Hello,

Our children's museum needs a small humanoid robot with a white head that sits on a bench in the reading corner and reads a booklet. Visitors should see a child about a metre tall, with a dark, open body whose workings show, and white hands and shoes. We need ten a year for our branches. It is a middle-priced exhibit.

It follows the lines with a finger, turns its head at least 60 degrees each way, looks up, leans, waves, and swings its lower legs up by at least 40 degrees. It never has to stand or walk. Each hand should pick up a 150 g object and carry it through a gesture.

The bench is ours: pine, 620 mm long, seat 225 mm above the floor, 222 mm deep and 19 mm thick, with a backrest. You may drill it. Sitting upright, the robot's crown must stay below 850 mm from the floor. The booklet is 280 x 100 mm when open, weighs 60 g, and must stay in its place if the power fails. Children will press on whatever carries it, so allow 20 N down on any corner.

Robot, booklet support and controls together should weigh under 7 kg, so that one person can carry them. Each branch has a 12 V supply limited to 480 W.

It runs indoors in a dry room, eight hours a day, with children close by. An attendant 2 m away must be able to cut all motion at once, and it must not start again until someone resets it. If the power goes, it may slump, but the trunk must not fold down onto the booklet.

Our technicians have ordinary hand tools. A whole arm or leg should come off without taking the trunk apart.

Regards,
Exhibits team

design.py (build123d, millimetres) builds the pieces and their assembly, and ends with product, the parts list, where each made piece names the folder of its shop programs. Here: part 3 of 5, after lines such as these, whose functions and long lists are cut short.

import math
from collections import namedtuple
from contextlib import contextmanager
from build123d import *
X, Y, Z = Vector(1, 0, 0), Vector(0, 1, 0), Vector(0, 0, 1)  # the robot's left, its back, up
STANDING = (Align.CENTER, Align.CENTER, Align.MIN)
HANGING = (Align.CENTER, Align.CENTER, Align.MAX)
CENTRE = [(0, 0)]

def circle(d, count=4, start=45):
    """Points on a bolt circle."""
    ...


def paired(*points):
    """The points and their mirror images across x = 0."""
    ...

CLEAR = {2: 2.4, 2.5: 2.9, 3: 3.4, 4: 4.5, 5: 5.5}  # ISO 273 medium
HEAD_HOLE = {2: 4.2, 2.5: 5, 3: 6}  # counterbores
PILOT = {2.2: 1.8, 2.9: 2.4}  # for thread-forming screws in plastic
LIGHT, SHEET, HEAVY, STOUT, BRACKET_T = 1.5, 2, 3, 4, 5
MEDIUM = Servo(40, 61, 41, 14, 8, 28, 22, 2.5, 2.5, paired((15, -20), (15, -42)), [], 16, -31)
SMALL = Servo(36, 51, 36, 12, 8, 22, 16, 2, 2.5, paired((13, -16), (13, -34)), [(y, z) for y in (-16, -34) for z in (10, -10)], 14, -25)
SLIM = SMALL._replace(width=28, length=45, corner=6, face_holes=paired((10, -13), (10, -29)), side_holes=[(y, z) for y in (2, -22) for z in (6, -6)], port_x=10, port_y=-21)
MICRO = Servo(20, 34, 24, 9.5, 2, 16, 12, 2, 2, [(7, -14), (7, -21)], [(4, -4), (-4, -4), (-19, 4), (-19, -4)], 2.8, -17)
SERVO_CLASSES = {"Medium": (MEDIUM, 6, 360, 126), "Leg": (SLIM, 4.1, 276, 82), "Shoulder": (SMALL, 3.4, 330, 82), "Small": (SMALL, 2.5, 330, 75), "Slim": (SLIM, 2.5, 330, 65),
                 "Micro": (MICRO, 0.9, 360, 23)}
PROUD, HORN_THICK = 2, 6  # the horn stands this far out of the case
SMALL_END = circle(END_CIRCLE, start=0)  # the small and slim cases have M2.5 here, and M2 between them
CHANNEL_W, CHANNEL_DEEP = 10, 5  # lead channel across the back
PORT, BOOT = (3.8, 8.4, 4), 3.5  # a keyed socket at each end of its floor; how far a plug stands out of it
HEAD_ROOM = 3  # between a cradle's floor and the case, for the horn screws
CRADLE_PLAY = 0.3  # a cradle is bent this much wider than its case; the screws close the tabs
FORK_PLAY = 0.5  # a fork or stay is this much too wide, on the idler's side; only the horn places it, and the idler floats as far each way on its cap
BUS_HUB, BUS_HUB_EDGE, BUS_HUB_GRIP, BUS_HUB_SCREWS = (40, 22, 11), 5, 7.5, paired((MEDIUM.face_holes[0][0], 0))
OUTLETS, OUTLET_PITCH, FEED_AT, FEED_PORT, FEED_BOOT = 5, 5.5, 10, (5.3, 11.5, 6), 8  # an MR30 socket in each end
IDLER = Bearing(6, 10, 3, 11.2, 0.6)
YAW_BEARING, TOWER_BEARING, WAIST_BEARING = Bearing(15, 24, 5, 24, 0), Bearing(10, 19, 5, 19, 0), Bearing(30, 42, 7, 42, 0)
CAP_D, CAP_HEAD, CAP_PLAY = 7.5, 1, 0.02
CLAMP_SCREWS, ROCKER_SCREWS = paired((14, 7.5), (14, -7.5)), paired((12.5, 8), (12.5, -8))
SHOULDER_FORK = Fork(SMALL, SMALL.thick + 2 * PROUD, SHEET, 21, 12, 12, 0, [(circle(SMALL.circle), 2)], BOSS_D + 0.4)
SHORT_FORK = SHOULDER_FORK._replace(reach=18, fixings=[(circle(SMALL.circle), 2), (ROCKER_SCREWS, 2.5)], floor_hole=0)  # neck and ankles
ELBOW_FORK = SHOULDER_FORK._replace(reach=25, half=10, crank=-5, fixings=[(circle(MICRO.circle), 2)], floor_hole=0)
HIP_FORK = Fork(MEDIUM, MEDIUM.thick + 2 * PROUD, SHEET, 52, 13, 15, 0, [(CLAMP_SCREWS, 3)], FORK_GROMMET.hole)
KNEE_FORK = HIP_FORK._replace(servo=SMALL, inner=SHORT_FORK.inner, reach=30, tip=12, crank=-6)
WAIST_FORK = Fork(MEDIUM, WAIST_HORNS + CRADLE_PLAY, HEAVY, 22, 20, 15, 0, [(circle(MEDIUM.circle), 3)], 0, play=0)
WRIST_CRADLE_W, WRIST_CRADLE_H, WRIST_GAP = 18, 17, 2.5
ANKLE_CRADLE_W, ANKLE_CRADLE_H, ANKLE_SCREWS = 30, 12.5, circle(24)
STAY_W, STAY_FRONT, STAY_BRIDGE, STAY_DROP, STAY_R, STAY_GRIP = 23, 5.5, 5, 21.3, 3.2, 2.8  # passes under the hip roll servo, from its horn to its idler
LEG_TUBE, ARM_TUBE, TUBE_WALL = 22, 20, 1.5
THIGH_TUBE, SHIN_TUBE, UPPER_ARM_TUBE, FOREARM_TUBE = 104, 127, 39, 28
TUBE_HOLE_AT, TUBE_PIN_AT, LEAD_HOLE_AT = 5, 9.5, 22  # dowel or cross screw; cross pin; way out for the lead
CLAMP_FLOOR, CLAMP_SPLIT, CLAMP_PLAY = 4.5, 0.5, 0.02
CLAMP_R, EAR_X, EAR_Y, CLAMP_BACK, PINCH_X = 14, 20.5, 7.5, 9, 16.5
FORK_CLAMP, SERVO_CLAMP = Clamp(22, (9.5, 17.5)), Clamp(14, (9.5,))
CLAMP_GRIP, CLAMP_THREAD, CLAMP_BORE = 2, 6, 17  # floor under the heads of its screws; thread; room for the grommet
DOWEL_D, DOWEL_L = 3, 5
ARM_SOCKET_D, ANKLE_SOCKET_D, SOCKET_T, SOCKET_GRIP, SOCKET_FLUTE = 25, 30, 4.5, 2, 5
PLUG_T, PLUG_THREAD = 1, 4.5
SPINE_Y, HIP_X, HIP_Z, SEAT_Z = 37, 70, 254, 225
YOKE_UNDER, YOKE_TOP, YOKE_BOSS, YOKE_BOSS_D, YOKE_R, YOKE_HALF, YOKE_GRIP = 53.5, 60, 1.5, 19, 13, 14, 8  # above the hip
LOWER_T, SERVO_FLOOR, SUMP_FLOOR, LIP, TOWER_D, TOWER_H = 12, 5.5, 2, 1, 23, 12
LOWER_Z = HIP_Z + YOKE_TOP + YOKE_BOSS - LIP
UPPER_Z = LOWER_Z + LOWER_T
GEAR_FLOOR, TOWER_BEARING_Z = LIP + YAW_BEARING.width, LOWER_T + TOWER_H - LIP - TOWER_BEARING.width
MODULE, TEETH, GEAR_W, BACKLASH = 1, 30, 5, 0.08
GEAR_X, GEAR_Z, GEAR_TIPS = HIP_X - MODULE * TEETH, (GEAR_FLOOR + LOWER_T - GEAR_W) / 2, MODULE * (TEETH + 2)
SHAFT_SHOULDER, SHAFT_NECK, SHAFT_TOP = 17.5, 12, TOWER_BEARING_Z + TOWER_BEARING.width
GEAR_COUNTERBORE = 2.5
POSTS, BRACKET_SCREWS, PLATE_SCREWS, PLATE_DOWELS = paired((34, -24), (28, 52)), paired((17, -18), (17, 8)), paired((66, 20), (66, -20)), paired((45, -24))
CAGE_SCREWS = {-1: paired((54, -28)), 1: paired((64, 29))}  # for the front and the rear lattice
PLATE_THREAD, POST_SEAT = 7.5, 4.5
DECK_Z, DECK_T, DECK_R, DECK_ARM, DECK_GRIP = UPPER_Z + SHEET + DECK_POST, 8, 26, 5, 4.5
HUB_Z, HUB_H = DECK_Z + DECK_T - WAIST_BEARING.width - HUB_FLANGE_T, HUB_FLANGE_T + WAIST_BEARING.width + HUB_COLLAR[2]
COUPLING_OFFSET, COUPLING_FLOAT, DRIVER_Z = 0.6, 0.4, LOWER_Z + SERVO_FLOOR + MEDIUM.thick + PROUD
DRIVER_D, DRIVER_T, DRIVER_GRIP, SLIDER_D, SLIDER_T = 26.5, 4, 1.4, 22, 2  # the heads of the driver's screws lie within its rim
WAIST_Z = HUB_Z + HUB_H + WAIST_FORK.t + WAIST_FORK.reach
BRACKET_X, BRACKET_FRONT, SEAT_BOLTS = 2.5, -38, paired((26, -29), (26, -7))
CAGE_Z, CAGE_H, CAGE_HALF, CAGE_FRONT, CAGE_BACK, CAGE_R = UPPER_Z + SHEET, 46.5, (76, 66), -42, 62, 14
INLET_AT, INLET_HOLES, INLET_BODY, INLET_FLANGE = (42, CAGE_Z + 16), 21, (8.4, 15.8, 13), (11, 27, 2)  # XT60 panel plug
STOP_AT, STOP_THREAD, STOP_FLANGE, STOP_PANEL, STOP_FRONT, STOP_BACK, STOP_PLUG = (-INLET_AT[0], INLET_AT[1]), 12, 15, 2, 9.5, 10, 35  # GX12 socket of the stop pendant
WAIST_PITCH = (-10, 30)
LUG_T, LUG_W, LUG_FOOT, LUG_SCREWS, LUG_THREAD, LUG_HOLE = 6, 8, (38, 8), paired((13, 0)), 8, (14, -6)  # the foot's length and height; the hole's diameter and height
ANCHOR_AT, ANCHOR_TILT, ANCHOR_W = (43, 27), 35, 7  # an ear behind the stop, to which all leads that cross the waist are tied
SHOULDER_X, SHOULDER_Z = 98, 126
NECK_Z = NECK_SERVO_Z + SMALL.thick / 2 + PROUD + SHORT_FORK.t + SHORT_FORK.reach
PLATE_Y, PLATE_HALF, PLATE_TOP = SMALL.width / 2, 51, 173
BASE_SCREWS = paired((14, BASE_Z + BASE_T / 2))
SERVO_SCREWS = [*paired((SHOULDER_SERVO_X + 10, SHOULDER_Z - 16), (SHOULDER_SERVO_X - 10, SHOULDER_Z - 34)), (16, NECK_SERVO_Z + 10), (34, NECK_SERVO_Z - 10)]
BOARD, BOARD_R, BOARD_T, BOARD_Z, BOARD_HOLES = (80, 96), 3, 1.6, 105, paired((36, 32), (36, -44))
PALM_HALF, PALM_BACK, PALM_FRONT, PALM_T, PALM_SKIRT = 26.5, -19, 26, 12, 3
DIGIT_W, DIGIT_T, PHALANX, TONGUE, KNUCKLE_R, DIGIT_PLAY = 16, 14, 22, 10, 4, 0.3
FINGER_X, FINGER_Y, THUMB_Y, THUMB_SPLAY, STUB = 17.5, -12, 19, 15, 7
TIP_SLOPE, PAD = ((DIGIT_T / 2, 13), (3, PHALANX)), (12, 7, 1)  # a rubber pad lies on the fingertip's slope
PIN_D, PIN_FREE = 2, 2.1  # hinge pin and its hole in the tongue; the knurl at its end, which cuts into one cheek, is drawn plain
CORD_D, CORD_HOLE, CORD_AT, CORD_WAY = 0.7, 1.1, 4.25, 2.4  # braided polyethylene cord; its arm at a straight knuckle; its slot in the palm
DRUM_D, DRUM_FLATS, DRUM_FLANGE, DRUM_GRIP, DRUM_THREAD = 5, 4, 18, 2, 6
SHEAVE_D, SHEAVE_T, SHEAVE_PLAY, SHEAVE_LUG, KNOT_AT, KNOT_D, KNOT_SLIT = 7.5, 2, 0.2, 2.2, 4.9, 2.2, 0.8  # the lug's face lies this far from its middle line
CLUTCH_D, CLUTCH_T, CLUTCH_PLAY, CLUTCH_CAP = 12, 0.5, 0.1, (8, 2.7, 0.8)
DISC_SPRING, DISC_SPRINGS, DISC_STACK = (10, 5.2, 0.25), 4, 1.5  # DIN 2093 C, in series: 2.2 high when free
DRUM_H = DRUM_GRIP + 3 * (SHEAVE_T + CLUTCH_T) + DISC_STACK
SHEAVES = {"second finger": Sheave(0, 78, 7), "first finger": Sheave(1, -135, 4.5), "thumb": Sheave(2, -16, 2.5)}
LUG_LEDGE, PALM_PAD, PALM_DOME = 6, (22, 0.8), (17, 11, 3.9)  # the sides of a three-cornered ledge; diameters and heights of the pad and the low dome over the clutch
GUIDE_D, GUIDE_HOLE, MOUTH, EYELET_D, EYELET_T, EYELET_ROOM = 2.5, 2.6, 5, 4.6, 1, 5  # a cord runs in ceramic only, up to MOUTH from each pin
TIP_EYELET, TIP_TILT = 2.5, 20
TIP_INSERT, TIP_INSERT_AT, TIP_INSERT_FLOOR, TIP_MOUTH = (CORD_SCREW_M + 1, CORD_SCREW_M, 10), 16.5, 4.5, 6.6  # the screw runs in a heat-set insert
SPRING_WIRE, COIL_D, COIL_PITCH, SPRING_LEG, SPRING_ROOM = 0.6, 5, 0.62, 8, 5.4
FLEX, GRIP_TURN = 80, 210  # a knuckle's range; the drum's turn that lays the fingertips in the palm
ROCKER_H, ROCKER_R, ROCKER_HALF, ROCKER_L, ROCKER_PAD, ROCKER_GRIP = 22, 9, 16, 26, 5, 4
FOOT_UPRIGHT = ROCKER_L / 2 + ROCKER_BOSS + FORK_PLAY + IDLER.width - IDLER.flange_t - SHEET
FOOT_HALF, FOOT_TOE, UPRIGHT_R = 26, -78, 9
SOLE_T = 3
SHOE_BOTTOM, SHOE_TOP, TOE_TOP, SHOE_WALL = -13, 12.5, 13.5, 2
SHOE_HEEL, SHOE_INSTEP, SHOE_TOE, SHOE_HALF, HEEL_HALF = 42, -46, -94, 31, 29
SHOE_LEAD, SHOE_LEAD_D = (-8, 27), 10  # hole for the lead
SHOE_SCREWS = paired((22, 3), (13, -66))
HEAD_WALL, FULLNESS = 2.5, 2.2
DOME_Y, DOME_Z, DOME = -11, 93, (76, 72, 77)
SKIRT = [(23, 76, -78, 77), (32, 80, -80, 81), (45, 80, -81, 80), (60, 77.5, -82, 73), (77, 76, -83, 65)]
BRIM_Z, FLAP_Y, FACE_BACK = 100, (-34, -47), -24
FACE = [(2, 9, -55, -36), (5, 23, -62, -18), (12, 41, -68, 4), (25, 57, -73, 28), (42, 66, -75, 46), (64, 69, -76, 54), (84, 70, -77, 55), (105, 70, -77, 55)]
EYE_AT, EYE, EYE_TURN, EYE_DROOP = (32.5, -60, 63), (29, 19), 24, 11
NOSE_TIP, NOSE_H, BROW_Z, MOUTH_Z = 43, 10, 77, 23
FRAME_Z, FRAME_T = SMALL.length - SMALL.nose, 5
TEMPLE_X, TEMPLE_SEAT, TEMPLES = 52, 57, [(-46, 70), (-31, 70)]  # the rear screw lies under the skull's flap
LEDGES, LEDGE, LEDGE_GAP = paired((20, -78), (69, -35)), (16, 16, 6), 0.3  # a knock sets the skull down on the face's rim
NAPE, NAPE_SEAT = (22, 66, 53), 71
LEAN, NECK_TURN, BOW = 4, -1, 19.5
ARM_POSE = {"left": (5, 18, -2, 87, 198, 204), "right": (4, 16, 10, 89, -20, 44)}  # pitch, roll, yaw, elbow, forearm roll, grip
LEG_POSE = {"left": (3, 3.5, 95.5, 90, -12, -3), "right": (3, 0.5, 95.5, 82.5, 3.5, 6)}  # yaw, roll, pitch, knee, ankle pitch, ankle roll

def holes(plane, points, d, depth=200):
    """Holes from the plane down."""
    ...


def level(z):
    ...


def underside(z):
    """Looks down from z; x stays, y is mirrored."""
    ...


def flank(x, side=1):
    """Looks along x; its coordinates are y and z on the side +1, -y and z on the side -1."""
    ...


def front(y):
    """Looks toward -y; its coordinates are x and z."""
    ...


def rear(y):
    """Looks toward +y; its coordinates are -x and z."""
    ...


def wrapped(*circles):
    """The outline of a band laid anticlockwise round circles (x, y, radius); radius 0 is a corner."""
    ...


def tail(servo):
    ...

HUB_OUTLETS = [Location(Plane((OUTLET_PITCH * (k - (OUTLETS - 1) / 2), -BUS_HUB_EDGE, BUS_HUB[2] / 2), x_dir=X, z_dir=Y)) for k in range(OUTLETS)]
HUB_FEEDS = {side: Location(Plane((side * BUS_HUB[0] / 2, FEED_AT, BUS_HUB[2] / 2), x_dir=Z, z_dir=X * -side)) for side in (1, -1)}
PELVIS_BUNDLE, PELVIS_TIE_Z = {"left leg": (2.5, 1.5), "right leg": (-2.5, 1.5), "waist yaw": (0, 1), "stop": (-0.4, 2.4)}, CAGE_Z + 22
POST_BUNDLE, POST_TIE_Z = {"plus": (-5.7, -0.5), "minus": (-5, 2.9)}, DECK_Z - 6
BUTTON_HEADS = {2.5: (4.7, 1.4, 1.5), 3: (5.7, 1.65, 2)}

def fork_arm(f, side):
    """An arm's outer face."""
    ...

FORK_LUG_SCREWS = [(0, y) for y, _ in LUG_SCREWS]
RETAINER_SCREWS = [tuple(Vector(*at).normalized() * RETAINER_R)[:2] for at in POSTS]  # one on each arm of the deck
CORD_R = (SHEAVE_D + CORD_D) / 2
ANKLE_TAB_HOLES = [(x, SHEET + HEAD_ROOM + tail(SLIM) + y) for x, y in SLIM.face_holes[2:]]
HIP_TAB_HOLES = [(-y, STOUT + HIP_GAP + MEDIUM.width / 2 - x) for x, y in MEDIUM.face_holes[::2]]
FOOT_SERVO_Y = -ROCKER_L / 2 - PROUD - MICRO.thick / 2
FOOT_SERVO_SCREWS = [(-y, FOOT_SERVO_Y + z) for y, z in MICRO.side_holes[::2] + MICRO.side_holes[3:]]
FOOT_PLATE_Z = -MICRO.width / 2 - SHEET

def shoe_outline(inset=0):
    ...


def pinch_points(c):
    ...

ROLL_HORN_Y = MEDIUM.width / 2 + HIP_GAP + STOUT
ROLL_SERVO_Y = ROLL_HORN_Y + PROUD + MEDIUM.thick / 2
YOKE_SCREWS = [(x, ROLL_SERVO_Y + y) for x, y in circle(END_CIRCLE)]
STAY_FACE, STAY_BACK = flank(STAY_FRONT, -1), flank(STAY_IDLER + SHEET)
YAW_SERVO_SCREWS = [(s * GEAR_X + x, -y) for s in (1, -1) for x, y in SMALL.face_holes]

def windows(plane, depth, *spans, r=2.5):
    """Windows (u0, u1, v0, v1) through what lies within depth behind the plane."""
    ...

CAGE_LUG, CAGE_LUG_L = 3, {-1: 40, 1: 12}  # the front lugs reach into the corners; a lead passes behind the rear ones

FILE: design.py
# ---------------------------------------------------------------- printed pieces: hand

def spring_slot(z):
    """A leg of the knuckle's spring bears on its back."""
    with Locations((0, -(COIL_D + SPRING_WIRE) / 2, z)):
        Box(SPRING_ROOM, 2 * SPRING_WIRE, 2 * SPRING_LEG + 2, align=(Align.CENTER, Align.MIN, Align.CENTER), mode=Mode.SUBTRACT)


def knuckle(z, side):
    """One end of a segment, hinged about x at z: cheeks at the far end (+1), a tongue at the near end (-1).
    The square back is the stop; the bevel on the palm side (+y) lets it bend."""
    bevel = DIGIT_T / 2 * math.tan(math.radians(FLEX / 2))
    end = z - side * 0.05
    with BuildSketch(Plane.YZ) as wedge:
        Polygon(*[(0, end), (DIGIT_T, end - 2 * side * bevel), (DIGIT_T, z + side * 9), (-DIGIT_T, z + side * 9), (-DIGIT_T, end)][::side], align=None)
    extrude(wedge.sketch, amount=DIGIT_W, both=True, mode=Mode.SUBTRACT)
    with Locations(Plane.YZ), Locations((0, z)):
        if side > 0:
            Cylinder(KNUCKLE_R, DIGIT_W)
            Cylinder(KNUCKLE_R + DIGIT_PLAY, TONGUE + 2 * DIGIT_PLAY, mode=Mode.SUBTRACT)
            Cylinder(PIN_D / 2, DIGIT_W, mode=Mode.SUBTRACT)
        else:
            with Locations((0, 0, TONGUE / 2), (0, 0, -TONGUE / 2 - DIGIT_W)):
                Cylinder(KNUCKLE_R + DIGIT_PLAY, DIGIT_W, align=STANDING, mode=Mode.SUBTRACT)
            Cylinder(KNUCKLE_R, TONGUE)
            Cylinder(KNUCKLE_R + DIGIT_PLAY, SPRING_ROOM, mode=Mode.SUBTRACT)
            Cylinder(PIN_FREE / 2, DIGIT_W, mode=Mode.SUBTRACT)
    spring_slot(z)


def make_phalanx():
    with BuildPart() as phalanx:
        with BuildSketch():
            RectangleRounded(DIGIT_W, DIGIT_T, 1.5)
        extrude(amount=PHALANX)
        knuckle(0, -1)
        knuckle(PHALANX, 1)
        holes(level(PHALANX), [(0, CORD_AT)], GUIDE_HOLE)
    return phalanx.part


TIP_BORE = Plane(Location((0, CORD_AT, MOUTH), (TIP_TILT, 0, 0)))
PAD_AT = Location((0, *TIP_SLOPE[0]), (-math.degrees(math.atan2(PHALANX - TIP_SLOPE[0][1], TIP_SLOPE[0][0] - TIP_SLOPE[1][0])), 0, 0)) * Pos(0, -PAD[1] / 2 - 0.5)


def make_fingertip():
    with BuildPart() as tip:
        with BuildSketch(Plane.YZ) as side_view:
            Polygon((-DIGIT_T / 2, 0), (DIGIT_T / 2, 0), *TIP_SLOPE, (-DIGIT_T / 2, PHALANX), align=None)
            fillet(side_view.vertices().group_by(Axis.Y)[-1], 2.5)
        extrude(amount=DIGIT_W / 2, both=True)
        fillet([e for e in tip.edges() if abs(e.center().X) > DIGIT_W / 2 - 0.01 and e.center().Z > 0.01], 1.5)
        knuckle(0, -1)
        holes(TIP_BORE.offset(PHALANX), CENTRE, GUIDE_HOLE)
        for d, floor in ((EYELET_ROOM, TIP_EYELET), (TIP_INSERT[0], TIP_INSERT_FLOOR), (TIP_MOUTH, TIP_INSERT_AT)):
            holes(TIP_BORE.offset(PHALANX), CENTRE, d, PHALANX - floor)
    return tip.part


KNUCKLES = {"thumb": Location((0, THUMB_Y, PALM_T - 1), (0, 0, 180)) * Rot(THUMB_SPLAY, 0, 0) * Pos(0, 0, STUB),
            "first finger": Location((FINGER_X, FINGER_Y, PALM_T + STUB)), "second finger": Location((-FINGER_X, FINGER_Y, PALM_T + STUB))}
PALM_MOUTHS = {digit: at * Location((0, CORD_AT, -MOUTH), (180, 0, 0)) for digit, at in KNUCKLES.items()}  # with z into the palm
PALM_SCREWS = [(-y, x) for x, y in MICRO.face_holes]
PALM_GRIP = 4


def sheave_z(digit):
    return PROUD + DRUM_GRIP + SHEAVES[digit].layer * (SHEAVE_T + CLUTCH_T)


def cord_turn(digit):
    """Where a cord turns into its eyelet."""
    return (PALM_MOUTHS[digit] * Pos(0, 0, SHEAVES[digit].eyelet + EYELET_T)).position


def cord_leaves(digit):
    """The angle at which a cord leaves its sheave."""
    eyelet = cord_turn(digit)
    return math.degrees(math.atan2(eyelet.Y, eyelet.X) - math.acos(CORD_R / math.hypot(eyelet.X, eyelet.Y)))


def make_palm():
    with BuildPart() as stub:
        with BuildSketch():
            RectangleRounded(DIGIT_W - 0.02, DIGIT_T - 0.02, 1.5)
        extrude(amount=-STUB - 4)
        knuckle(0, 1)
    with BuildPart() as palm:
        outline = wrapped((PALM_HALF - 3, PALM_BACK + 2.5, 3), (PALM_HALF - 6, 7, 6), (8, PALM_FRONT - 3, 5), (-8, PALM_FRONT - 3, 5), (6 - PALM_HALF, 7, 6), (3 - PALM_HALF, PALM_BACK + 2.5, 3))
        extrude(level(-PALM_SKIRT) * outline, amount=PALM_T + PALM_SKIRT)
        with Locations(*KNUCKLES.values()):
            add(stub.part)
            spring_slot(0)
        with Locations((MICRO.length / 2 - MICRO.nose, 0, 0)):
            Box(MICRO.length + 0.4, MICRO.width + 0.4, PALM_SKIRT, align=HANGING, mode=Mode.SUBTRACT)
        extrude(level(PALM_T) * wrapped((0, 0, PALM_PAD[0] / 2), (0, THUMB_Y - DIGIT_T / 2, TONGUE / 2)), amount=PALM_PAD[1])
        with Locations(level(PALM_T + PALM_PAD[1])):
            Cone(PALM_DOME[0] / 2, PALM_DOME[1] / 2, PALM_DOME[2], align=STANDING)
        lugs, cap = sheave_z("thumb") + SHEAVE_T, PROUD + DRUM_H + CLUTCH_CAP[2]
        holes(underside(0), CENTRE, DRUM_FLANGE + 1, lugs + DIGIT_PLAY)
        for digit, sheave in SHEAVES.items():
            with BuildSketch(Plane(Rot(0, 0, sheave.angle) * Pos(SHEAVE_D / 2, SHEAVE_LUG, sheave_z(digit) + DIGIT_PLAY))):  # the ledge for its lug
                Polygon((0, 0), (LUG_LEDGE, 0), (LUG_LEDGE, LUG_LEDGE), align=None)
            extrude(amount=SHEAVE_T - DIGIT_PLAY * (digit != "thumb"))
        for d, z in ((CLUTCH_D, lugs + CLUTCH_T), (DISC_SPRING[0], cap), (BUTTON_HEADS[2.5][0], cap + BUTTON_HEADS[2.5][1])):
            holes(underside(0), CENTRE, d + 2 * DIGIT_PLAY, z + DIGIT_PLAY)
        for digit, sheave in SHEAVES.items():
            mouth, eyelet, start = Plane(PALM_MOUTHS[digit]), cord_turn(digit), (Rot(0, 0, cord_leaves(digit)) * Pos(CORD_R, 0)).position
            extrude(wrapped((start.X, start.Y, CORD_WAY / 2), (eyelet.X, eyelet.Y, CORD_WAY / 2)), amount=eyelet.Z + EYELET_T / 2, mode=Mode.SUBTRACT)
            holes(mouth.offset(sheave.eyelet), CENTRE, GUIDE_HOLE, sheave.eyelet + MOUTH)
            holes(mouth.offset(PALM_T + STUB), CENTRE, EYELET_ROOM, PALM_T + STUB - sheave.eyelet)
        holes(underside(0), [(0, -DRUM_FLANGE / 2 - 1)], EYELET_ROOM, PROUD + DRUM_GRIP)  # no feather edge stays where the thumb's slanting hole meets the drum's room
        holes(level(PALM_T), PALM_SCREWS, HEAD_HOLE[2], PALM_T - PALM_GRIP)
        holes(level(PALM_T), PALM_SCREWS, CLEAR[2])
    return palm.part


# ---------------------------------------------------------------- printed pieces: shoe and head

def shoe_half(side, edge, top, inset):
    """The heel (+1) or the toe cap (-1), with a round top edge."""
    with BuildPart() as half:
        extrude(level(SHOE_BOTTOM - inset) * shoe_outline(inset), amount=top - SHOE_BOTTOM)
        fillet(half.edges().group_by(Axis.Z)[-1], edge - inset)
        split(bisect_by=rear(SHOE_INSTEP + 0.8 * (not inset)) if side > 0 else front(SHOE_INSTEP - 0.8 * (not inset)))
        if not inset:
            rim = half.faces().filter_by(Axis.Y).sort_by_distance((0, SHOE_INSTEP, 0))[0].edges()
            fillet([e for e in rim if e.center().Z > SHOE_BOTTOM + 0.01], 1)
    return half.part


def make_shoe():
    plate_top = FOOT_PLATE_Z + SHEET
    with BuildPart() as shoe:
        add(shoe_half(1, 8, SHOE_TOP, 0))
        add(shoe_half(-1, 16, TOE_TOP, 0))
        with BuildSketch(front(SHOE_INSTEP + 3)) as web:  # floor of the groove across the instep
            with Locations((0, SHOE_BOTTOM)):
                Rectangle(2 * SHOE_HALF - 3.2, SHOE_TOP - SHOE_BOTTOM - 1.2, align=(Align.CENTER, Align.MIN))
            fillet(web.vertices().group_by(Axis.Y)[-1], 11)
        extrude(amount=6)
        for side, edge, top, y in ((1, 8, SHOE_TOP, 3), (-1, 16, TOE_TOP, -3)):
            with BuildPart(mode=Mode.SUBTRACT):
                add(shoe_half(side, edge, top, SHOE_WALL))
                split(bisect_by=rear(SHOE_INSTEP + y) if side > 0 else front(SHOE_INSTEP + y))
        with Locations((0, SHOE_INSTEP, 2)):
            Box(2 * FOOT_HALF + 2, 8, 40, align=HANGING, mode=Mode.SUBTRACT)
        windows(level(SHOE_TOP), 8, (-24, 24, -ROCKER_L / 2 - 1, ROCKER_L / 2 + 1), r=1)
        holes(level(SHOE_TOP), [SHOE_LEAD], SHOE_LEAD_D, 5)
        for x, y in SHOE_SCREWS:
            with Locations((x + math.copysign(1.5, x) * (y > 0), y, plate_top)):
                Cylinder(5 if y > 0 else 3.5, 9 if y > 0 else SHOE_TOP - plate_top, align=STANDING)
        holes(underside(plate_top), [(x, -y) for x, y in SHOE_SCREWS], PILOT[2.2], 7)
    return shoe.part


def even(rows, count):
    """Rows at even steps, on curves that pass through the given ones and never overshoot them."""
    steps = [math.hypot(b[0] - a[0], max(abs(v - u) for u, v in zip(a[1:3], b[1:3]))) for a, b in zip(rows, rows[1:])]
    rates = [[(v - u) / h for u, v in zip(a, b)] for a, b, h in zip(rows, rows[1:], steps)]
    slopes = [rates[0], *([2 * p * q / (p + q) if p * q > 0 else 0 for p, q in zip(a, b)] for a, b in zip(rates, rates[1:])), rates[-1]]
    out = []
    for i in range(count):
        s, k = i * sum(steps) / (count - 1), 0
        while k < len(steps) - 1 and s > steps[k]:
            s, k = s - steps[k], k + 1
        t, h = s / steps[k], steps[k]
        out.append([(1 + 2 * t) * (1 - t) ** 2 * a + t * (1 - t) ** 2 * h * p + t * t * (3 - 2 * t) * b + t * t * (t - 1) * h * q for a, b, p, q in zip(rows[k], rows[k + 1], slopes[k], slopes[k + 1])])
    return out


def lofted(rows, count, around, crowd=0.0, relief=lambda x, z: 0):
    """A smooth solid through level ovals; crowd gathers their points in front, where relief(x, z) stands out."""
    sections = []
    for z, half, y0, y1 in even(rows, count):
        points = []
        for k in range(around):
            u = math.tau * k / around - math.pi
            s, c = math.sin(u - crowd * math.sin(u)), math.cos(u - crowd * math.sin(u))
            full = (abs(s) ** FULLNESS + abs(c) ** FULLNESS) ** (-1 / FULLNESS)
            x = half * s * full
            points.append((x, (y0 + y1) / 2 - (y1 - y0) / 2 * c * full - relief(x, z) * (c > 0), z))
        sections.append(Wire([Edge.make_spline(points, periodic=True, parameters=list(range(around + 1)))]))
    return Solid.make_loft(sections)


def skull_rows(inset):
    a, b, c = (r - inset for r in DOME)
    dome = [(DOME_Z + c * math.sin(t), a * math.cos(t), DOME_Y - b * math.cos(t), DOME_Y + b * math.cos(t)) for t in map(math.radians, (0, 15, 30, 45, 60, 72, 80, 86))]
    return [(z - (inset > 0 and z == SKIRT[0][0]), half - inset, y0 + inset, y1 - inset) for z, half, y0, y1 in SKIRT] + dome


def make_skull():
    spots = paired((NAPE[0], NAPE[2]))
    with BuildPart() as skull:
        add(lofted(skull_rows(0), 24, 24))
        with BuildPart(mode=Mode.SUBTRACT):
            add(lofted(skull_rows(HEAD_WALL), 24, 24))
            holes(rear(100), spots, 10, 100 - NAPE[1])  # leaves the bosses and the ledges
            with Locations(level(FACE[-1][0] + LEDGE_GAP)), Locations(*LEDGES):
                Box(*LEDGE, align=STANDING, mode=Mode.SUBTRACT)
        with BuildSketch(Plane.YZ) as opening:  # for the face, under the brim and between the flaps
            Polygon((-120, 0), (FLAP_Y[0] + 4, 0), (FLAP_Y[1], BRIM_Z + 4), (-120, BRIM_Z - 3), align=None)
            fillet(opening.vertices().sort_by(Axis.Y)[-1], 14)
        extrude(amount=100, both=True, mode=Mode.SUBTRACT)
        holes(rear(100), spots, 6, 100 - NAPE_SEAT)
        holes(rear(100), spots, 3.2, 100 - NAPE[1])
    return skull.part


def features(x, z):
    """How far the nose and lips stand out of the face, and the sockets sink in."""
    bell = lambda d, width: math.exp(-(d / width) ** 2)
    under_brow = 1 / (1 + math.exp((z - BROW_Z) / 1.5))
    nose = NOSE_H * bell(x, 11) * (bell(z - NOSE_TIP, 8) if z < NOSE_TIP else 0.25 + 0.75 * bell(z - NOSE_TIP, 14)) * under_brow
    sockets = 3.5 * bell(abs(x) - EYE_AT[0] + 8, 19) * bell(z - BROW_Z + 5, 17) * under_brow
    return nose - sockets + bell(x, 11) * (2.5 * bell(z - MOUTH_Z, 7) - 3 * bell(z - MOUTH_Z, 2.5))


def eye_plane(side):
    """The seat of an eye, looking out of the face."""
    turn = math.radians(EYE_TURN)
    upright = Plane((side * EYE_AT[0], *EYE_AT[1:]), x_dir=(math.cos(turn), side * math.sin(turn), 0), z_dir=(side * math.sin(turn), -math.cos(turn), 0))
    return Plane(Location(upright) * Rot(0, 0, -side * EYE_DROOP))


def temples(side):
    return [(side * y, z) for y, z in TEMPLES]

def make_face_shell():
    inside = [(z + HEAD_WALL * (1 + (z > BRIM_Z)), half - HEAD_WALL, y0 + HEAD_WALL, y1 - HEAD_WALL) for z, half, y0, y1 in FACE]
    with BuildPart() as face:
        add(lofted(FACE, 44, 44, 0.7, features))
        with BuildPart(mode=Mode.SUBTRACT):
            add(lofted(inside, 22, 28, 0.5, lambda x, z: min(features(x, z), 0)))
            for side in (1, -1):  # leaves the bosses at the temples and the seats of the eyes
                holes(flank(80, side), temples(side), 8, 80 - TEMPLE_X)
                with BuildSketch(eye_plane(side)):
                    Ellipse(EYE[0] / 2 + 3, EYE[1] / 2 + 3)
                extrude(amount=20, mode=Mode.SUBTRACT)
        with Locations((0, FACE_BACK, 0)):
            Box(200, 200, 300, align=(Align.CENTER, Align.MIN, Align.CENTER), mode=Mode.SUBTRACT)
        for side in (1, -1):
            with BuildSketch(eye_plane(side)):
                Ellipse(EYE[0] / 2, EYE[1] / 2)
            extrude(amount=15, mode=Mode.SUBTRACT)
            holes(flank(80, side), temples(side), 4.6, 80 - TEMPLE_SEAT)
            holes(flank(80, side), temples(side), 2.5, 80 - TEMPLE_X)
    return face.part


def make_eye():
    a, b = EYE[0] / 2, EYE[1] / 2
    with BuildPart() as eye:
        with BuildSketch():
            Ellipse(a + 2, b + 2)
        extrude(amount=-1.5)
        with BuildSketch():
            Ellipse(a - 0.2, b - 0.2)
        extrude(amount=3)
        for z, shrink in ((3, 3.5), (4.2, 4.5), (4.8, 6.5)):  # the pupil
            with BuildSketch(level(z)):
                Ellipse(a - 1.3 * shrink, b - shrink)
        loft()
    return eye.part


def make_head_frame():
    (y0, z), (y1, _) = TEMPLES
    cheek_x, cheek_y = TEMPLE_X - 6.5, (y0 + y1) / 2
    with BuildPart() as frame:
        with BuildSketch(level(FRAME_Z)):
            Circle(19)
            for x, y in paired((cheek_x - 3, cheek_y), (NAPE[0], NAPE[1] - 6)):
                SlotCenterPoint((x / 2, y / 2), (x, y), 12)
        extrude(amount=FRAME_T)
        holes(level(FRAME_Z + FRAME_T), SMALL_END, CLEAR[2.5])
        for side in (1, -1):
            with Locations((side * cheek_x, cheek_y, FRAME_Z)):
                Box(7, y1 - y0 + 8, z + 5 - FRAME_Z, align=STANDING)
            with Locations(flank(TEMPLE_X, side)), Locations(*temples(side)):
                Cylinder(3.5, 4, align=HANGING)
            holes(flank(TEMPLE_X, side), temples(side), PILOT[2.2], 10)
            with Locations((side * NAPE[0], NAPE[1] - 5, FRAME_Z)):
                Box(11, 10, NAPE[2] + 5 - FRAME_Z, align=STANDING)
        holes(rear(NAPE[1]), paired((NAPE[0], NAPE[2])), PILOT[2.9], 10)
    return frame.part


# ---------------------------------------------------------------- where each copy goes, and in which order

places, bodies, joints, joins, couples, drives, tools, springs, cables, stops = {}, {"pelvis": []}, [], [], [], [], [], [], [], []
order = [[]]  # the steps of the product, then those of the groups that are being built aside
Link = namedtuple("Link", "body at")
Port = namedtuple("Port", "body at socket_x case")  # the middle of a servo's channel, and how far its two sockets are from there
Hub = namedtuple("Hub", "body at case")


def aim(at=(0, 0, 0), z=Z, x=X):
    return Location(Plane(at, x_dir=x, z_dir=z))


def point(frame, at=(0, 0, 0)):
    return [round(v, 3) for v in (frame * Pos(*at)).position]


def toward(frame, way=Z):
    return [round(v, 5) for v in (frame * Pos(*way)).position - frame.position]


def place(piece, body, at):
    places.setdefault(piece, []).append(at)
    name = f"{piece}-{len(places[piece])}"
    bodies.setdefault(body, []).append(name)
    return name


def step(names, way, travel=70):
    order[-1].append({"put": names, "from": way, "travel": travel} if order[-1] else {"put": names})
    return names


def put(piece, body, *frames, way=Z, travel=70):
    """Copies of a piece, each coming along its own axis, or another way in its own frame."""
    return step([place(piece, body, at) for at in frames], toward(frames[0], way), travel)


@contextmanager
def aside(name, way, travel=100):
    order.append([])
    yield
    steps = order.pop()
    order[-1].append({"group": name, "steps": steps})
    order[-1].append({"put": ["@" + name], "from": way, "travel": travel})


def on(frame, plane, points):
    return [frame * Location(plane) * Pos(*p) for p in points]


def screws(kind, body, frame, plane, points):
    # Screws in metal go in with medium threadlocker, which isn't listed as a join
    return put(kind, body, *on(frame, plane, points), travel=40)


def hinge(name, parent, body, at, axis, limits, angle):
    frame = parent.at * (at if isinstance(at, Location) else Pos(*at))
    joints.append({"name": name, "type": "hinge", "on": parent.body, "moves": body, "at": point(frame), "axis": toward(frame, axis)})
    if limits:
        joints[-1]["range"] = [round(v - angle, 2) for v in limits]
    return Link(body, frame * Location((0, 0, 0), tuple(axis), angle))


def seat(at, axis, tail_way):
    """A servo's frame."""
    return aim(at, axis, axis.cross(tail_way))


# Every lead has a plug at each end, and its second plug goes in only when both ends are in one group
def plug_in(body, at, socket, piece="Servo plug", port=PORT):
    joins.append([put(piece, body, at, way=-Z, travel=port[2])[0], socket, "press"])


def plug_servo(port, side):
    plug_in(port.body, port.at * Pos(side * port.socket_x, 0), port.case)


def fit_hub(body, at):
    hub = Hub(body, at, put("Bus hub", body, at, travel=20)[0])
    screws("Screw M2.5x12", body, at, level(BUS_HUB_GRIP), BUS_HUB_SCREWS)
    return hub


def plug_hub(hub, *outlets):
    for k in outlets:
        plug_in(hub.body, hub.at * HUB_OUTLETS[k], hub.case)


def feed_hub(hub, side):
    plug_in(hub.body, hub.at * HUB_FEEDS[side], hub.case, "Feed plug", FEED_PORT)


def servo(size, joint, case, horn, local, way, sides, horn_local=None, plug_way=None):
    """A servo whose case is on one link and whose horn is on the next; it comes along way, in the case's link.
    The sockets on those sides get their plugs at once; where room is short, these are brought there along plug_way."""
    kind, stall, speed, _ = SERVO_CLASSES[size]
    pair = step([place(f"{size} servo case", case.body, case.at * local), place(f"{size} servo horn", horn.body, horn.at * (horn_local or local))], toward(case.at, way))
    port = Port(case.body, case.at * local * Pos(0, kind.port_y, CHANNEL_DEEP - kind.thick / 2), kind.port_x, pair[0])
    for side in sides:
        plug_servo(port, side)
        if plug_way:
            order[-1][-1] = {"put": order[-1][-1]["put"], "path": [toward(port.at, -Z * (PORT[2] + 0.5)), toward(case.at, plug_way * 50)]}
    if twin := next((d for d in drives if d["joint"] == joint), None):
        twin.update(rated=2 * twin["rated"], peak=2 * twin["peak"])  # two servos share the waist pitch; the first is named for both
    else:
        drives.append({"joint": joint, "by": pair, "rated": round(stall / 3, 2), "peak": stall, "speed": speed, "brake": False})
    return port


def fork_frame(link, f, horn_way, floor_way):
    return link.at * aim(z=-floor_way, x=horn_way) * Pos(0, -f.crank, -f.t - f.reach)


def with_idler(piece, body, case_body, at, face, way=Z):
    """A piece whose bearing is pressed into that outer face beforehand, with a block behind the arm."""
    ring = at * face * Pos(0, 0, IDLER.flange_t) * Rot(180, 0, 0)
    with aside(f"{body}, {piece.lower()}", toward(at, way), 70):
        name, = put(piece, body, at)
        outer, _ = step([place("Idler outer ring", body, ring), place("Idler inner ring", case_body, ring)], toward(at * face), 30)
    joins.append([outer, name, "press"])
    return name


def cap_idler(case_body, face):
    head = face * Pos(0, 0, IDLER.flange_t + FORK_PLAY + CAP_HEAD)
    put("Idler cap", case_body, head, travel=30)
    put("Button screw M3x12", case_body, head, travel=30)


def idler_face(f):
    return Location(fork_arm(f, -1)) * Pos(-f.crank, f.t + f.reach)


def close_fork(f, body, at, case_body, disc=False, count=4):
    """Screws a fork to its horn, and its idler to the case."""
    outside, axis = f.inner / 2 + f.t, (f.crank, f.t + f.reach)
    if disc:
        put("Horn disc", body, *on(at, flank(outside), [axis]), travel=30)
    kind = "Screw M2x8" if disc else {2: "Screw M2x6", 2.5: "Screw M2.5x6"}[f.servo.horn_m]
    screws(kind, body, at * Pos(0, *axis), flank(outside + LIGHT * disc), circle(f.servo.circle, count))
    cap_idler(case_body, at * idler_face(f))


def cradle_screws(kind, body, at, outside, points):
    for side in (1, -1):
        screws(kind, body, at, flank(outside + CRADLE_PLAY / 2, side), [(side * y, z) for y, z in points])


SIDES = {"left": 1, "right": -1}
THIGH = HIP_FORK.t + HIP_FORK.reach + 2 * CLAMP_FLOOR + THIGH_TUBE + tail(SLIM)
ANKLE_BLOCK = tail(SLIM) + HEAD_ROOM + SHEET
SHIN = KNEE_FORK.t + KNEE_FORK.reach + CLAMP_FLOOR + SHIN_TUBE + SOCKET_T + ANKLE_BLOCK
ANKLE = SHORT_FORK.t + SHORT_FORK.reach + ROCKER_H
YAW_SERVO_Z = SHOULDER_FORK.t + SHOULDER_FORK.reach + SMALL.thick / 2
UPPER_ARM = YAW_SERVO_Z + SMALL.thick / 2 + PROUD + SOCKET_T + UPPER_ARM_TUBE + PLUG_T + ELBOW_FORK.t + ELBOW_FORK.reach
WRIST_STACK = LIGHT + WRIST_GAP + MICRO.thick / 2
FOREARM = tail(SLIM) + SOCKET_T + FOREARM_TUBE + PLUG_T + WRIST_STACK + MICRO.thick / 2 + PROUD

links, servos, hubs = {}, {}, {}
pelvis = Link("pelvis", Pos(0, SPINE_Y, 0))
waist = hinge("waist yaw", pelvis, "waist", (0, 0, WAIST_Z), Z, (-45, 45), 0)
chest = hinge("waist pitch", waist, "chest", (0, 0, 0), X, WAIST_PITCH, LEAN)
neck = hinge("neck yaw", chest, "neck", (0, 0, NECK_Z), Z, (-70, 70), NECK_TURN)
head = hinge("neck pitch", neck, "head", (0, 0, 0), X, (-20, 35), BOW)  # turned aside, it bows less: the controller keeps the cheek off the chest
# The hips' ranges are those of the free leg. On the bench the servos' own limits (yaw -10 to 12, roll -5 to 12, pitch 90 to 103) keep it off seat, posts and tray,
# and the controller keeps the two legs apart
for name, s in SIDES.items():
    yaw, roll, pitch, knee, ankle, tilt = LEG_POSE[name]
    chain = [pelvis]
    for joint, body, at, axis, limits, angle in (("hip yaw", "hip yoke", (s * HIP_X, 0, HIP_Z), Z * s, (-45, 45), yaw), ("hip roll", "hip", (0, 0, 0), Y * -s, (-55, 90), roll),
                                                 ("hip pitch", "thigh", (0, 0, 0), -X, (-45, 110), pitch), ("knee", "shin", (0, 0, -THIGH), X, (0, 130), knee),
                                                 ("ankle pitch", "ankle", (0, KNEE_FORK.crank, -SHIN), -X, (-45, 45), ankle), ("ankle roll", "foot", (0, 0, -ANKLE), Y, (-25, 25), tilt)):
        chain.append(hinge(f"{name} {joint}", chain[-1], f"{name} {body}", at, axis, limits, angle))
    links[name, "leg"] = chain[1:]
    pitch, roll, yaw, elbow, twist, grip = ARM_POSE[name]
    chain = [chest]
    for joint, body, at, axis, limits, angle in (("shoulder pitch", "shoulder", (s * SHOULDER_X, 0, SHOULDER_Z), -X, (-50, 150), pitch), ("shoulder roll", "arm root", (0, 0, 0), Y * -s, (0, 100), roll),
                                                 ("arm yaw", "upper arm", (0, 0, 0), Z, (-90, 90), yaw), ("elbow", "forearm", (0, ELBOW_FORK.crank, -UPPER_ARM), -X, (0, 120), elbow),
                                                 ("forearm roll", "hand", (0, 0, -FOREARM), Z, sorted((0, 200 * s)), twist), ("grip", "drum", (0, 0, 0), Z, (0, GRIP_TURN), grip)):
        chain.append(hinge(f"{name} {joint}", chain[-1], f"{name} {body}", at, axis, limits, angle))
    links[name, "arm"] = chain[1:]


def yaw_bearings(kind, plate, z, way):
    for name, s in SIDES.items():
        at = pelvis.at * Pos(s * HIP_X, 0, LOWER_Z + z)
        outer, _ = step([place(f"{kind} outer ring", "pelvis", at), place(f"{kind} inner ring", f"{name} hip yoke", at)], toward(at, way), 30)
        joins.append([outer, plate, "press"])


def build_pelvis():
    base = pelvis.at
    lower, = put("Lower plate", "pelvis", base * Pos(0, 0, LOWER_Z))
    joins.extend([dowel, lower, "press"] for dowel in put("Plate dowel", "pelvis", *on(base, level(LOWER_Z), PLATE_DOWELS), travel=30))
    yaw_bearings("Yaw", lower, LIP, Z)
    shafts = [put("Yaw shaft", f"{name} hip yoke", links[name, "leg"][0].at * Pos(0, 0, LOWER_Z - HIP_Z))[0] for name in SIDES]
    with aside("upper plate", toward(base)):
        upper, = put("Upper plate", "pelvis", base * Pos(0, 0, UPPER_Z))
        yaw_bearings("Tower", upper, TOWER_BEARING_Z, -Z)
        for (name, s), shaft in zip(SIDES.items(), shafts):
            gear = hinge(f"{name} yaw gear", pelvis, f"{name} yaw gear", (s * GEAR_X, 0, 0), Z * s, None, 180 / TEETH - LEG_POSE[name][0])
            middle = UPPER_Z + SHEET + SMALL.thick / 2
            servos[name, "hip yaw"] = servo("Small", f"{name} hip yaw", pelvis, gear, seat((s * GEAR_X, 0, middle), -Z, Y), Z, [s], seat((0, 0, middle), -Z, Y))
            screws("Button screw M2.5x6", "pelvis", base, underside(UPPER_Z), [(x, -y) for x, y in YAW_SERVO_SCREWS if x * s > 0])
            wheel, = put("Yaw gear", gear.body, gear.at * Pos(0, 0, LOWER_Z), way=-Z, travel=30)
            screws("Screw M2x8", gear.body, gear.at, underside(LOWER_Z + GEAR_Z + GEAR_COUNTERBORE), circle(SMALL.circle))
            couples.append({"follows": f"{name} yaw gear", "drive": f"{name} hip yaw", "ratio": -1, "between": [wheel, shaft]})
    screws("Button screw M3x8", "pelvis", base, level(UPPER_Z + SHEET), PLATE_SCREWS)
    middle = LOWER_Z + SERVO_FLOOR + MEDIUM.thick / 2
    servos["waist yaw"] = servo("Medium", "waist yaw", pelvis, waist, seat((0, 0, middle), Z, Y), Z, [], seat((0, 0, middle - WAIST_Z), Z, Y))
    screws("Screw M2.5x10", "pelvis", base, underside(LOWER_Z), MEDIUM.face_holes)
    put("Deck post", "pelvis", *on(base, level(UPPER_Z + SHEET), POSTS))
    screws("Screw M3x16", "pelvis", base, underside(LOWER_Z + POST_SEAT), [(x, -y) for x, y in POSTS])
    driver = waist.at * Pos(0, 0, DRIVER_Z - WAIST_Z)
    put("Coupling driver", "waist", driver)
    screws("Screw M2.5x6", "waist", driver, level(DRIVER_GRIP), circle(MEDIUM.circle))
    put("Coupling slider", "waist", driver * Pos(0, 0, DRIVER_T))
    deck_top = base * Pos(0, 0, DECK_Z + DECK_T)
    with aside("waist deck", toward(base)):
        deck, = put("Waist deck", "pelvis", base * Pos(0, 0, DECK_Z))
        ring = deck_top * Pos(0, 0, -WAIST_BEARING.width)
        outer, inner = step([place("Waist outer ring", "pelvis", ring), place("Waist inner ring", "waist", ring)], toward(base))
        joins.append([outer, deck, "press"])
        put("Bearing retainer", "pelvis", deck_top)
        screws("Countersunk screw M2x6", "pelvis", deck_top, level(LIGHT), RETAINER_SCREWS)
        joins.append([put("Waist hub", "waist", waist.at * Pos(0, 0, HUB_Z - WAIST_Z), way=-Z)[0], inner, "press"])
    screws("Button screw M3x10", "pelvis", base, level(DECK_Z + DECK_GRIP), POSTS)
    put("Hub collar", "waist", deck_top)
    at = fork_frame(waist, WAIST_FORK, X, -Z)
    with aside("waist fork", toward(base)):
        put("Waist fork", "waist", at)
        put("Stop lug", "waist", waist.at * aim((-LUG_T / 2, 0, 0), X, Y), way=Y)
        screws("Countersunk screw M3x10", "waist", at, underside(0), FORK_LUG_SCREWS)
    screws("Button screw M3x8", "waist", at, level(WAIST_FORK.t), circle(MEDIUM.circle))
    return at


stop_socket = Link("pelvis", on(pelvis.at, rear(CAGE_BACK - STOP_PANEL), [(-STOP_AT[0], STOP_AT[1])])[0])


def close_pelvis():
    base = pelvis.at
    with aside("rear pelvis lattice", toward(base, Y)):
        put("Rear pelvis lattice", "pelvis", base)
        at = on(base, rear(CAGE_BACK), [(-INLET_AT[0], INLET_AT[1])])[0]
        put("Power inlet", "pelvis", at, travel=30)
        screws("Tapping screw 2.2x6.5", "pelvis", at, level(INLET_FLANGE[2]), circle(INLET_HOLES, 2, 90))
        put("Stop socket", "pelvis", stop_socket.at, way=-Z, travel=20)
        put("Stop socket nut", "pelvis", stop_socket.at * Pos(0, 0, STOP_PANEL), travel=30)
    put("Front pelvis lattice", "pelvis", base, way=-Y)
    put("Button screw M3x10", "pelvis", *on(base, level(CAGE_Z + CAGE_LUG), CAGE_SCREWS[1] + CAGE_SCREWS[-1]), travel=60)


ties = {"Chest tie": Link("chest", chest.at * Pos(0, *ANCHOR_AT) * Rot(ANCHOR_TILT, 0, 0)), "Pelvis tie": Link("pelvis", pelvis.at * Pos(0, CAGE_BACK, PELVIS_TIE_Z)),
        "Post tie": Link("pelvis", pelvis.at * Pos(*POSTS[2], POST_TIE_Z))}


def tie_waist_leads():
    """Each lead that crosses the waist is tied on both sides of its loop, so that no plug or solder joint is pulled."""
    plug_servo(servos["waist yaw"], -1)
    for name, s in SIDES.items():
        feed_hub(hubs[name], s)
    for (piece, tie), anchor in zip(ties.items(), ("Waist stop-1", "Rear pelvis lattice-1", "Deck post-3")):
        name = place(piece, tie.body, tie.at)
        order[-1].append({"put": [name], "in_place": "tied"})
        joins.append([name, anchor, "tie"])


def fit_seat_brackets():
    """They go onto the finished robot, and come off it, from below."""
    for name, s in SIDES.items():
        put(f"{name.capitalize()} seat bracket", "pelvis", pelvis.at * aim((s * BRACKET_X, 0, (SEAT_Z + LOWER_Z) / 2), X * s, Z * -s), way=X * s, travel=100)
    screws("Screw M4x10", "pelvis", pelvis.at, underside(LOWER_Z - BRACKET_T), [(x, -y) for x, y in BRACKET_SCREWS])


def fit_dowel(body, at, seat_):
    dowel, = put("Dowel", body, at * aim((0, CLAMP_R - DOWEL_L, CLAMP_FLOOR + TUBE_HOLE_AT), Y), travel=20)
    joins.append([dowel, seat_, "press"])


def shut_clamp(piece, c, body, at, seat_, tube_):
    cap, = put(piece + " cap", body, at, way=-Y, travel=40)
    screws("Screw M3x16", body, at, front(-EAR_Y), pinch_points(c))
    joins.append([cap, tube_, "clamp"])


def build_limb(link, lower, fork_piece, f, tube_piece, length, joint, horn_way, case_body):
    """A thigh or a shin: fork, tube and the next joint's servo, which the thigh holds in a clamp and the shin on a socket.
    Gives that servo, and the step that follows when the leads lie in the tube."""
    at = fork_frame(link, f, horn_way, -Z)
    top = link.at * aim((0, f.crank, -f.t - f.reach), -Z, -X)
    end = link.at * Pos(0, f.crank, (tail(SLIM) if f is HIP_FORK else ANKLE_BLOCK) - length)
    with aside(link.body, toward(link.at, -Z), 60):
        name = with_idler(fork_piece, link.body, case_body, at, idler_face(f))
        upper, = put("Fork clamp", link.body, top)
        put("Button screw M3x6", link.body, *on(at, level(f.t), CLAMP_SCREWS))
        fit_dowel(link.body, top, upper)
        tube_, = put(tube_piece, link.body, top * Pos(0, 0, CLAMP_FLOOR), way=-Y, travel=40)
        shut_clamp("Fork clamp", FORK_CLAMP, link.body, top, upper, tube_)
        with aside(joint + " servo", toward(link.at, Y if f is HIP_FORK else -Z), 50):
            port = servo("Leg", joint, link, lower, seat((0, f.crank, -length), -X, Z), Z, [1], seat((0, 0, 0), -X, Z))
            if f is HIP_FORK:
                under, = put("Servo clamp", link.body, end)
                screws("Screw M2.5x6", link.body, end, level(CLAMP_GRIP), SMALL_END)
                fit_dowel(link.body, end, under)
            else:
                cradle_at = end * Rot(180, 0, 0)
                with aside(joint + " cradle", toward(end), 30):
                    put("Ankle socket", link.body, end * Rot(0, 0, 90))
                    put("Ankle cradle", link.body, cradle_at)
                    screws("Screw M2.5x6", link.body, cradle_at, level(SHEET), ANKLE_SCREWS)
                cradle_screws("Button screw M2.5x6", link.body, cradle_at, SLIM.thick / 2 + SHEET, ANKLE_TAB_HOLES)
        if f is HIP_FORK:
            shut_clamp("Servo clamp", SERVO_CLAMP, link.body, end, under, tube_)
        else:
            tube_end(link.body, tube_, end * Rot(0, 0, 90), SOCKET_T, LEG_TUBE)
    close_fork(f, link.body, at, case_body, count=4 if f is HIP_FORK else 8)

    def fit_grommets():
        joins.append([put("Fork grommet", link.body, at * Pos(0, 0, f.t), travel=10)[0], name, "snap"])
        joins.append([put("Tube grommet", link.body, end * Pos(0, 0, CLAMP_FLOOR + LEAD_HOLE_AT), way=Y, travel=10)[0], tube_, "snap"])
    return port, fit_grommets


def build_foot(name, ankle, foot):
    rocker = ankle.at * aim((0, -ROCKER_L / 2, -ANKLE), Y, -X)
    plate_at, upright_face = foot.at * Pos(0, 0, FOOT_PLATE_Z), Location(rear(FOOT_UPRIGHT + SHEET)) * Pos(0, -FOOT_PLATE_Z)
    with aside(foot.body, toward(ankle.at, -Z), 60):
        servos[name, "ankle roll"] = servo("Micro", f"{name} ankle roll", foot, ankle, seat((0, FOOT_SERVO_Y, 0), Y, X), Z, [1], seat((0, FOOT_SERVO_Y, -ANKLE), Y, X))
        put("Ankle rocker", ankle.body, rocker)
        screws("Screw M2x8", ankle.body, rocker, level(ROCKER_GRIP), circle(MICRO.circle))
        plate = with_idler("Foot plate", foot.body, ankle.body, plate_at, upright_face, -Z)
        screws("Screw M2x6", foot.body, plate_at, underside(0), [(x, -y) for x, y in FOOT_SERVO_SCREWS])
        cap_idler(ankle.body, plate_at * upright_face)
        put("Shoe", foot.body, foot.at)
        screws("Tapping screw 2.2x6.5", foot.body, plate_at, underside(0), [(x, -y) for x, y in SHOE_SCREWS])
        joins.append([put("Sole", foot.body, plate_at * Pos(0, 0, -SOLE_T), way=-Z)[0], plate, "glue"])
        at = fork_frame(ankle, SHORT_FORK, -X, -Z)
        with_idler("Short fork", ankle.body, f"{name} shin", at, idler_face(SHORT_FORK))
        screws("Button screw M2.5x6", ankle.body, at, level(SHEET), ROCKER_SCREWS)
    close_fork(SHORT_FORK, ankle.body, at, f"{name} shin", disc=True, count=8)


LEG_OUTLETS = ("hip yaw", "hip roll", "ankle pitch", "knee", "hip pitch")  # from the outside in
KNEE_SOCKET = Pos(24, -2, 24)  # it hangs in the ankle's lead beside the knee servo


def leg_outlet(joint, s):
    return LEG_OUTLETS[::s].index(joint)


def build_leg(name, s):
    yoke, hip, thigh, shin, ankle, foot = links[name, "leg"]
    with aside(f"{name} leg", toward(yoke.at, -Z), 40):
        put("Hip yoke", yoke.body, yoke.at)
        servos[name, "hip roll"] = servo("Medium", f"{name} hip roll", yoke, hip, seat((0, ROLL_SERVO_Y, 0), -Y, Z), -Z, [-s])
        screws("Screw M2.5x12", yoke.body, yoke.at, level(tail(MEDIUM) + YOKE_GRIP), YOKE_SCREWS)
        at = hip.at * aim((0, ROLL_HORN_Y, 0), -Y, X)
        put("Hip cradle", hip.body, at)
        stay_at = hip.at * aim((0, ROLL_HORN_Y - STOUT, 0), X, Y)
        with_idler("Hip stay", hip.body, yoke.body, stay_at, Location(STAY_BACK), -Y)
        screws("Screw M2.5x12", hip.body, stay_at, flank(STAY_GRIP, -1), circle(MEDIUM.circle))
        cap_idler(yoke.body, stay_at * Location(STAY_BACK))
        servos[name, "hip pitch"] = servo("Medium", f"{name} hip pitch", hip, thigh, seat((0, 0, 0), X * s, Z), -Y, [s])
        cradle_screws("Screw M2.5x8", hip.body, at, MEDIUM.thick / 2 + STOUT, HIP_TAB_HOLES)
        servos[name, "knee"], thigh_grommets = build_limb(thigh, shin, "Hip fork", HIP_FORK, "Thigh tube", THIGH, f"{name} knee", X * s, hip.body)
        servos[name, "ankle pitch"], shin_grommets = build_limb(shin, ankle, "Knee fork", KNEE_FORK, "Shin tube", SHIN, f"{name} ankle pitch", -X, thigh.body)
        build_foot(name, ankle, foot)
        plug_servo(servos[name, "ankle pitch"], -1)
        hubs[name] = fit_hub(yoke.body, yoke.at * aim((0, ROLL_SERVO_Y + MEDIUM.thick / 2, -MEDIUM.face_holes[-1][1]), Y, -X))
        plug_hub(hubs[name], *[leg_outlet(joint, s) for joint in LEG_OUTLETS[1:]])
        knee = links[name, "knee socket"] = Link(thigh.body, thigh.at * Pos(0, 0, -THIGH) * KNEE_SOCKET)
        plug_in(knee.body, knee.at, put("Line socket", knee.body, knee.at, way=X, travel=20)[0])
        thigh_grommets()
        shin_grommets()
    screws("Screw M4x30", yoke.body, yoke.at, level(LOWER_Z + SHAFT_TOP - HIP_Z), CENTRE)
    plug_hub(hubs[name], leg_outlet("hip yaw", s))


def fit_plate(piece, side, standoffs):
    at = chest.at * Location(front(-PLATE_Y if side < 0 else PLATE_Y + SHEET))
    face = lambda y: front(-y) if side < 0 else rear(y)
    flipped = lambda points: [(-side * x, z) for x, z in points]
    with aside(piece.lower(), toward(chest.at, Y * side), 40):
        plate, = put(piece, "chest", at)
        joins.extend([standoff, plate, "press"] for standoff in put("Standoff", "chest", *on(chest.at, face(PLATE_Y), flipped(standoffs)), way=-Z, travel=20))
    screws("Button screw M3x8", "chest", chest.at, face(PLATE_Y + SHEET), BASE_SCREWS)
    return lambda: screws("Button screw M2.5x6", "chest", chest.at, face(PLATE_Y + SHEET), flipped(SERVO_SCREWS))


def fit_board(piece, at, fixings):
    put(piece, "chest", at, travel=30)
    screws("Button screw M2.5x6", "chest", at, level(BOARD_T), fixings)
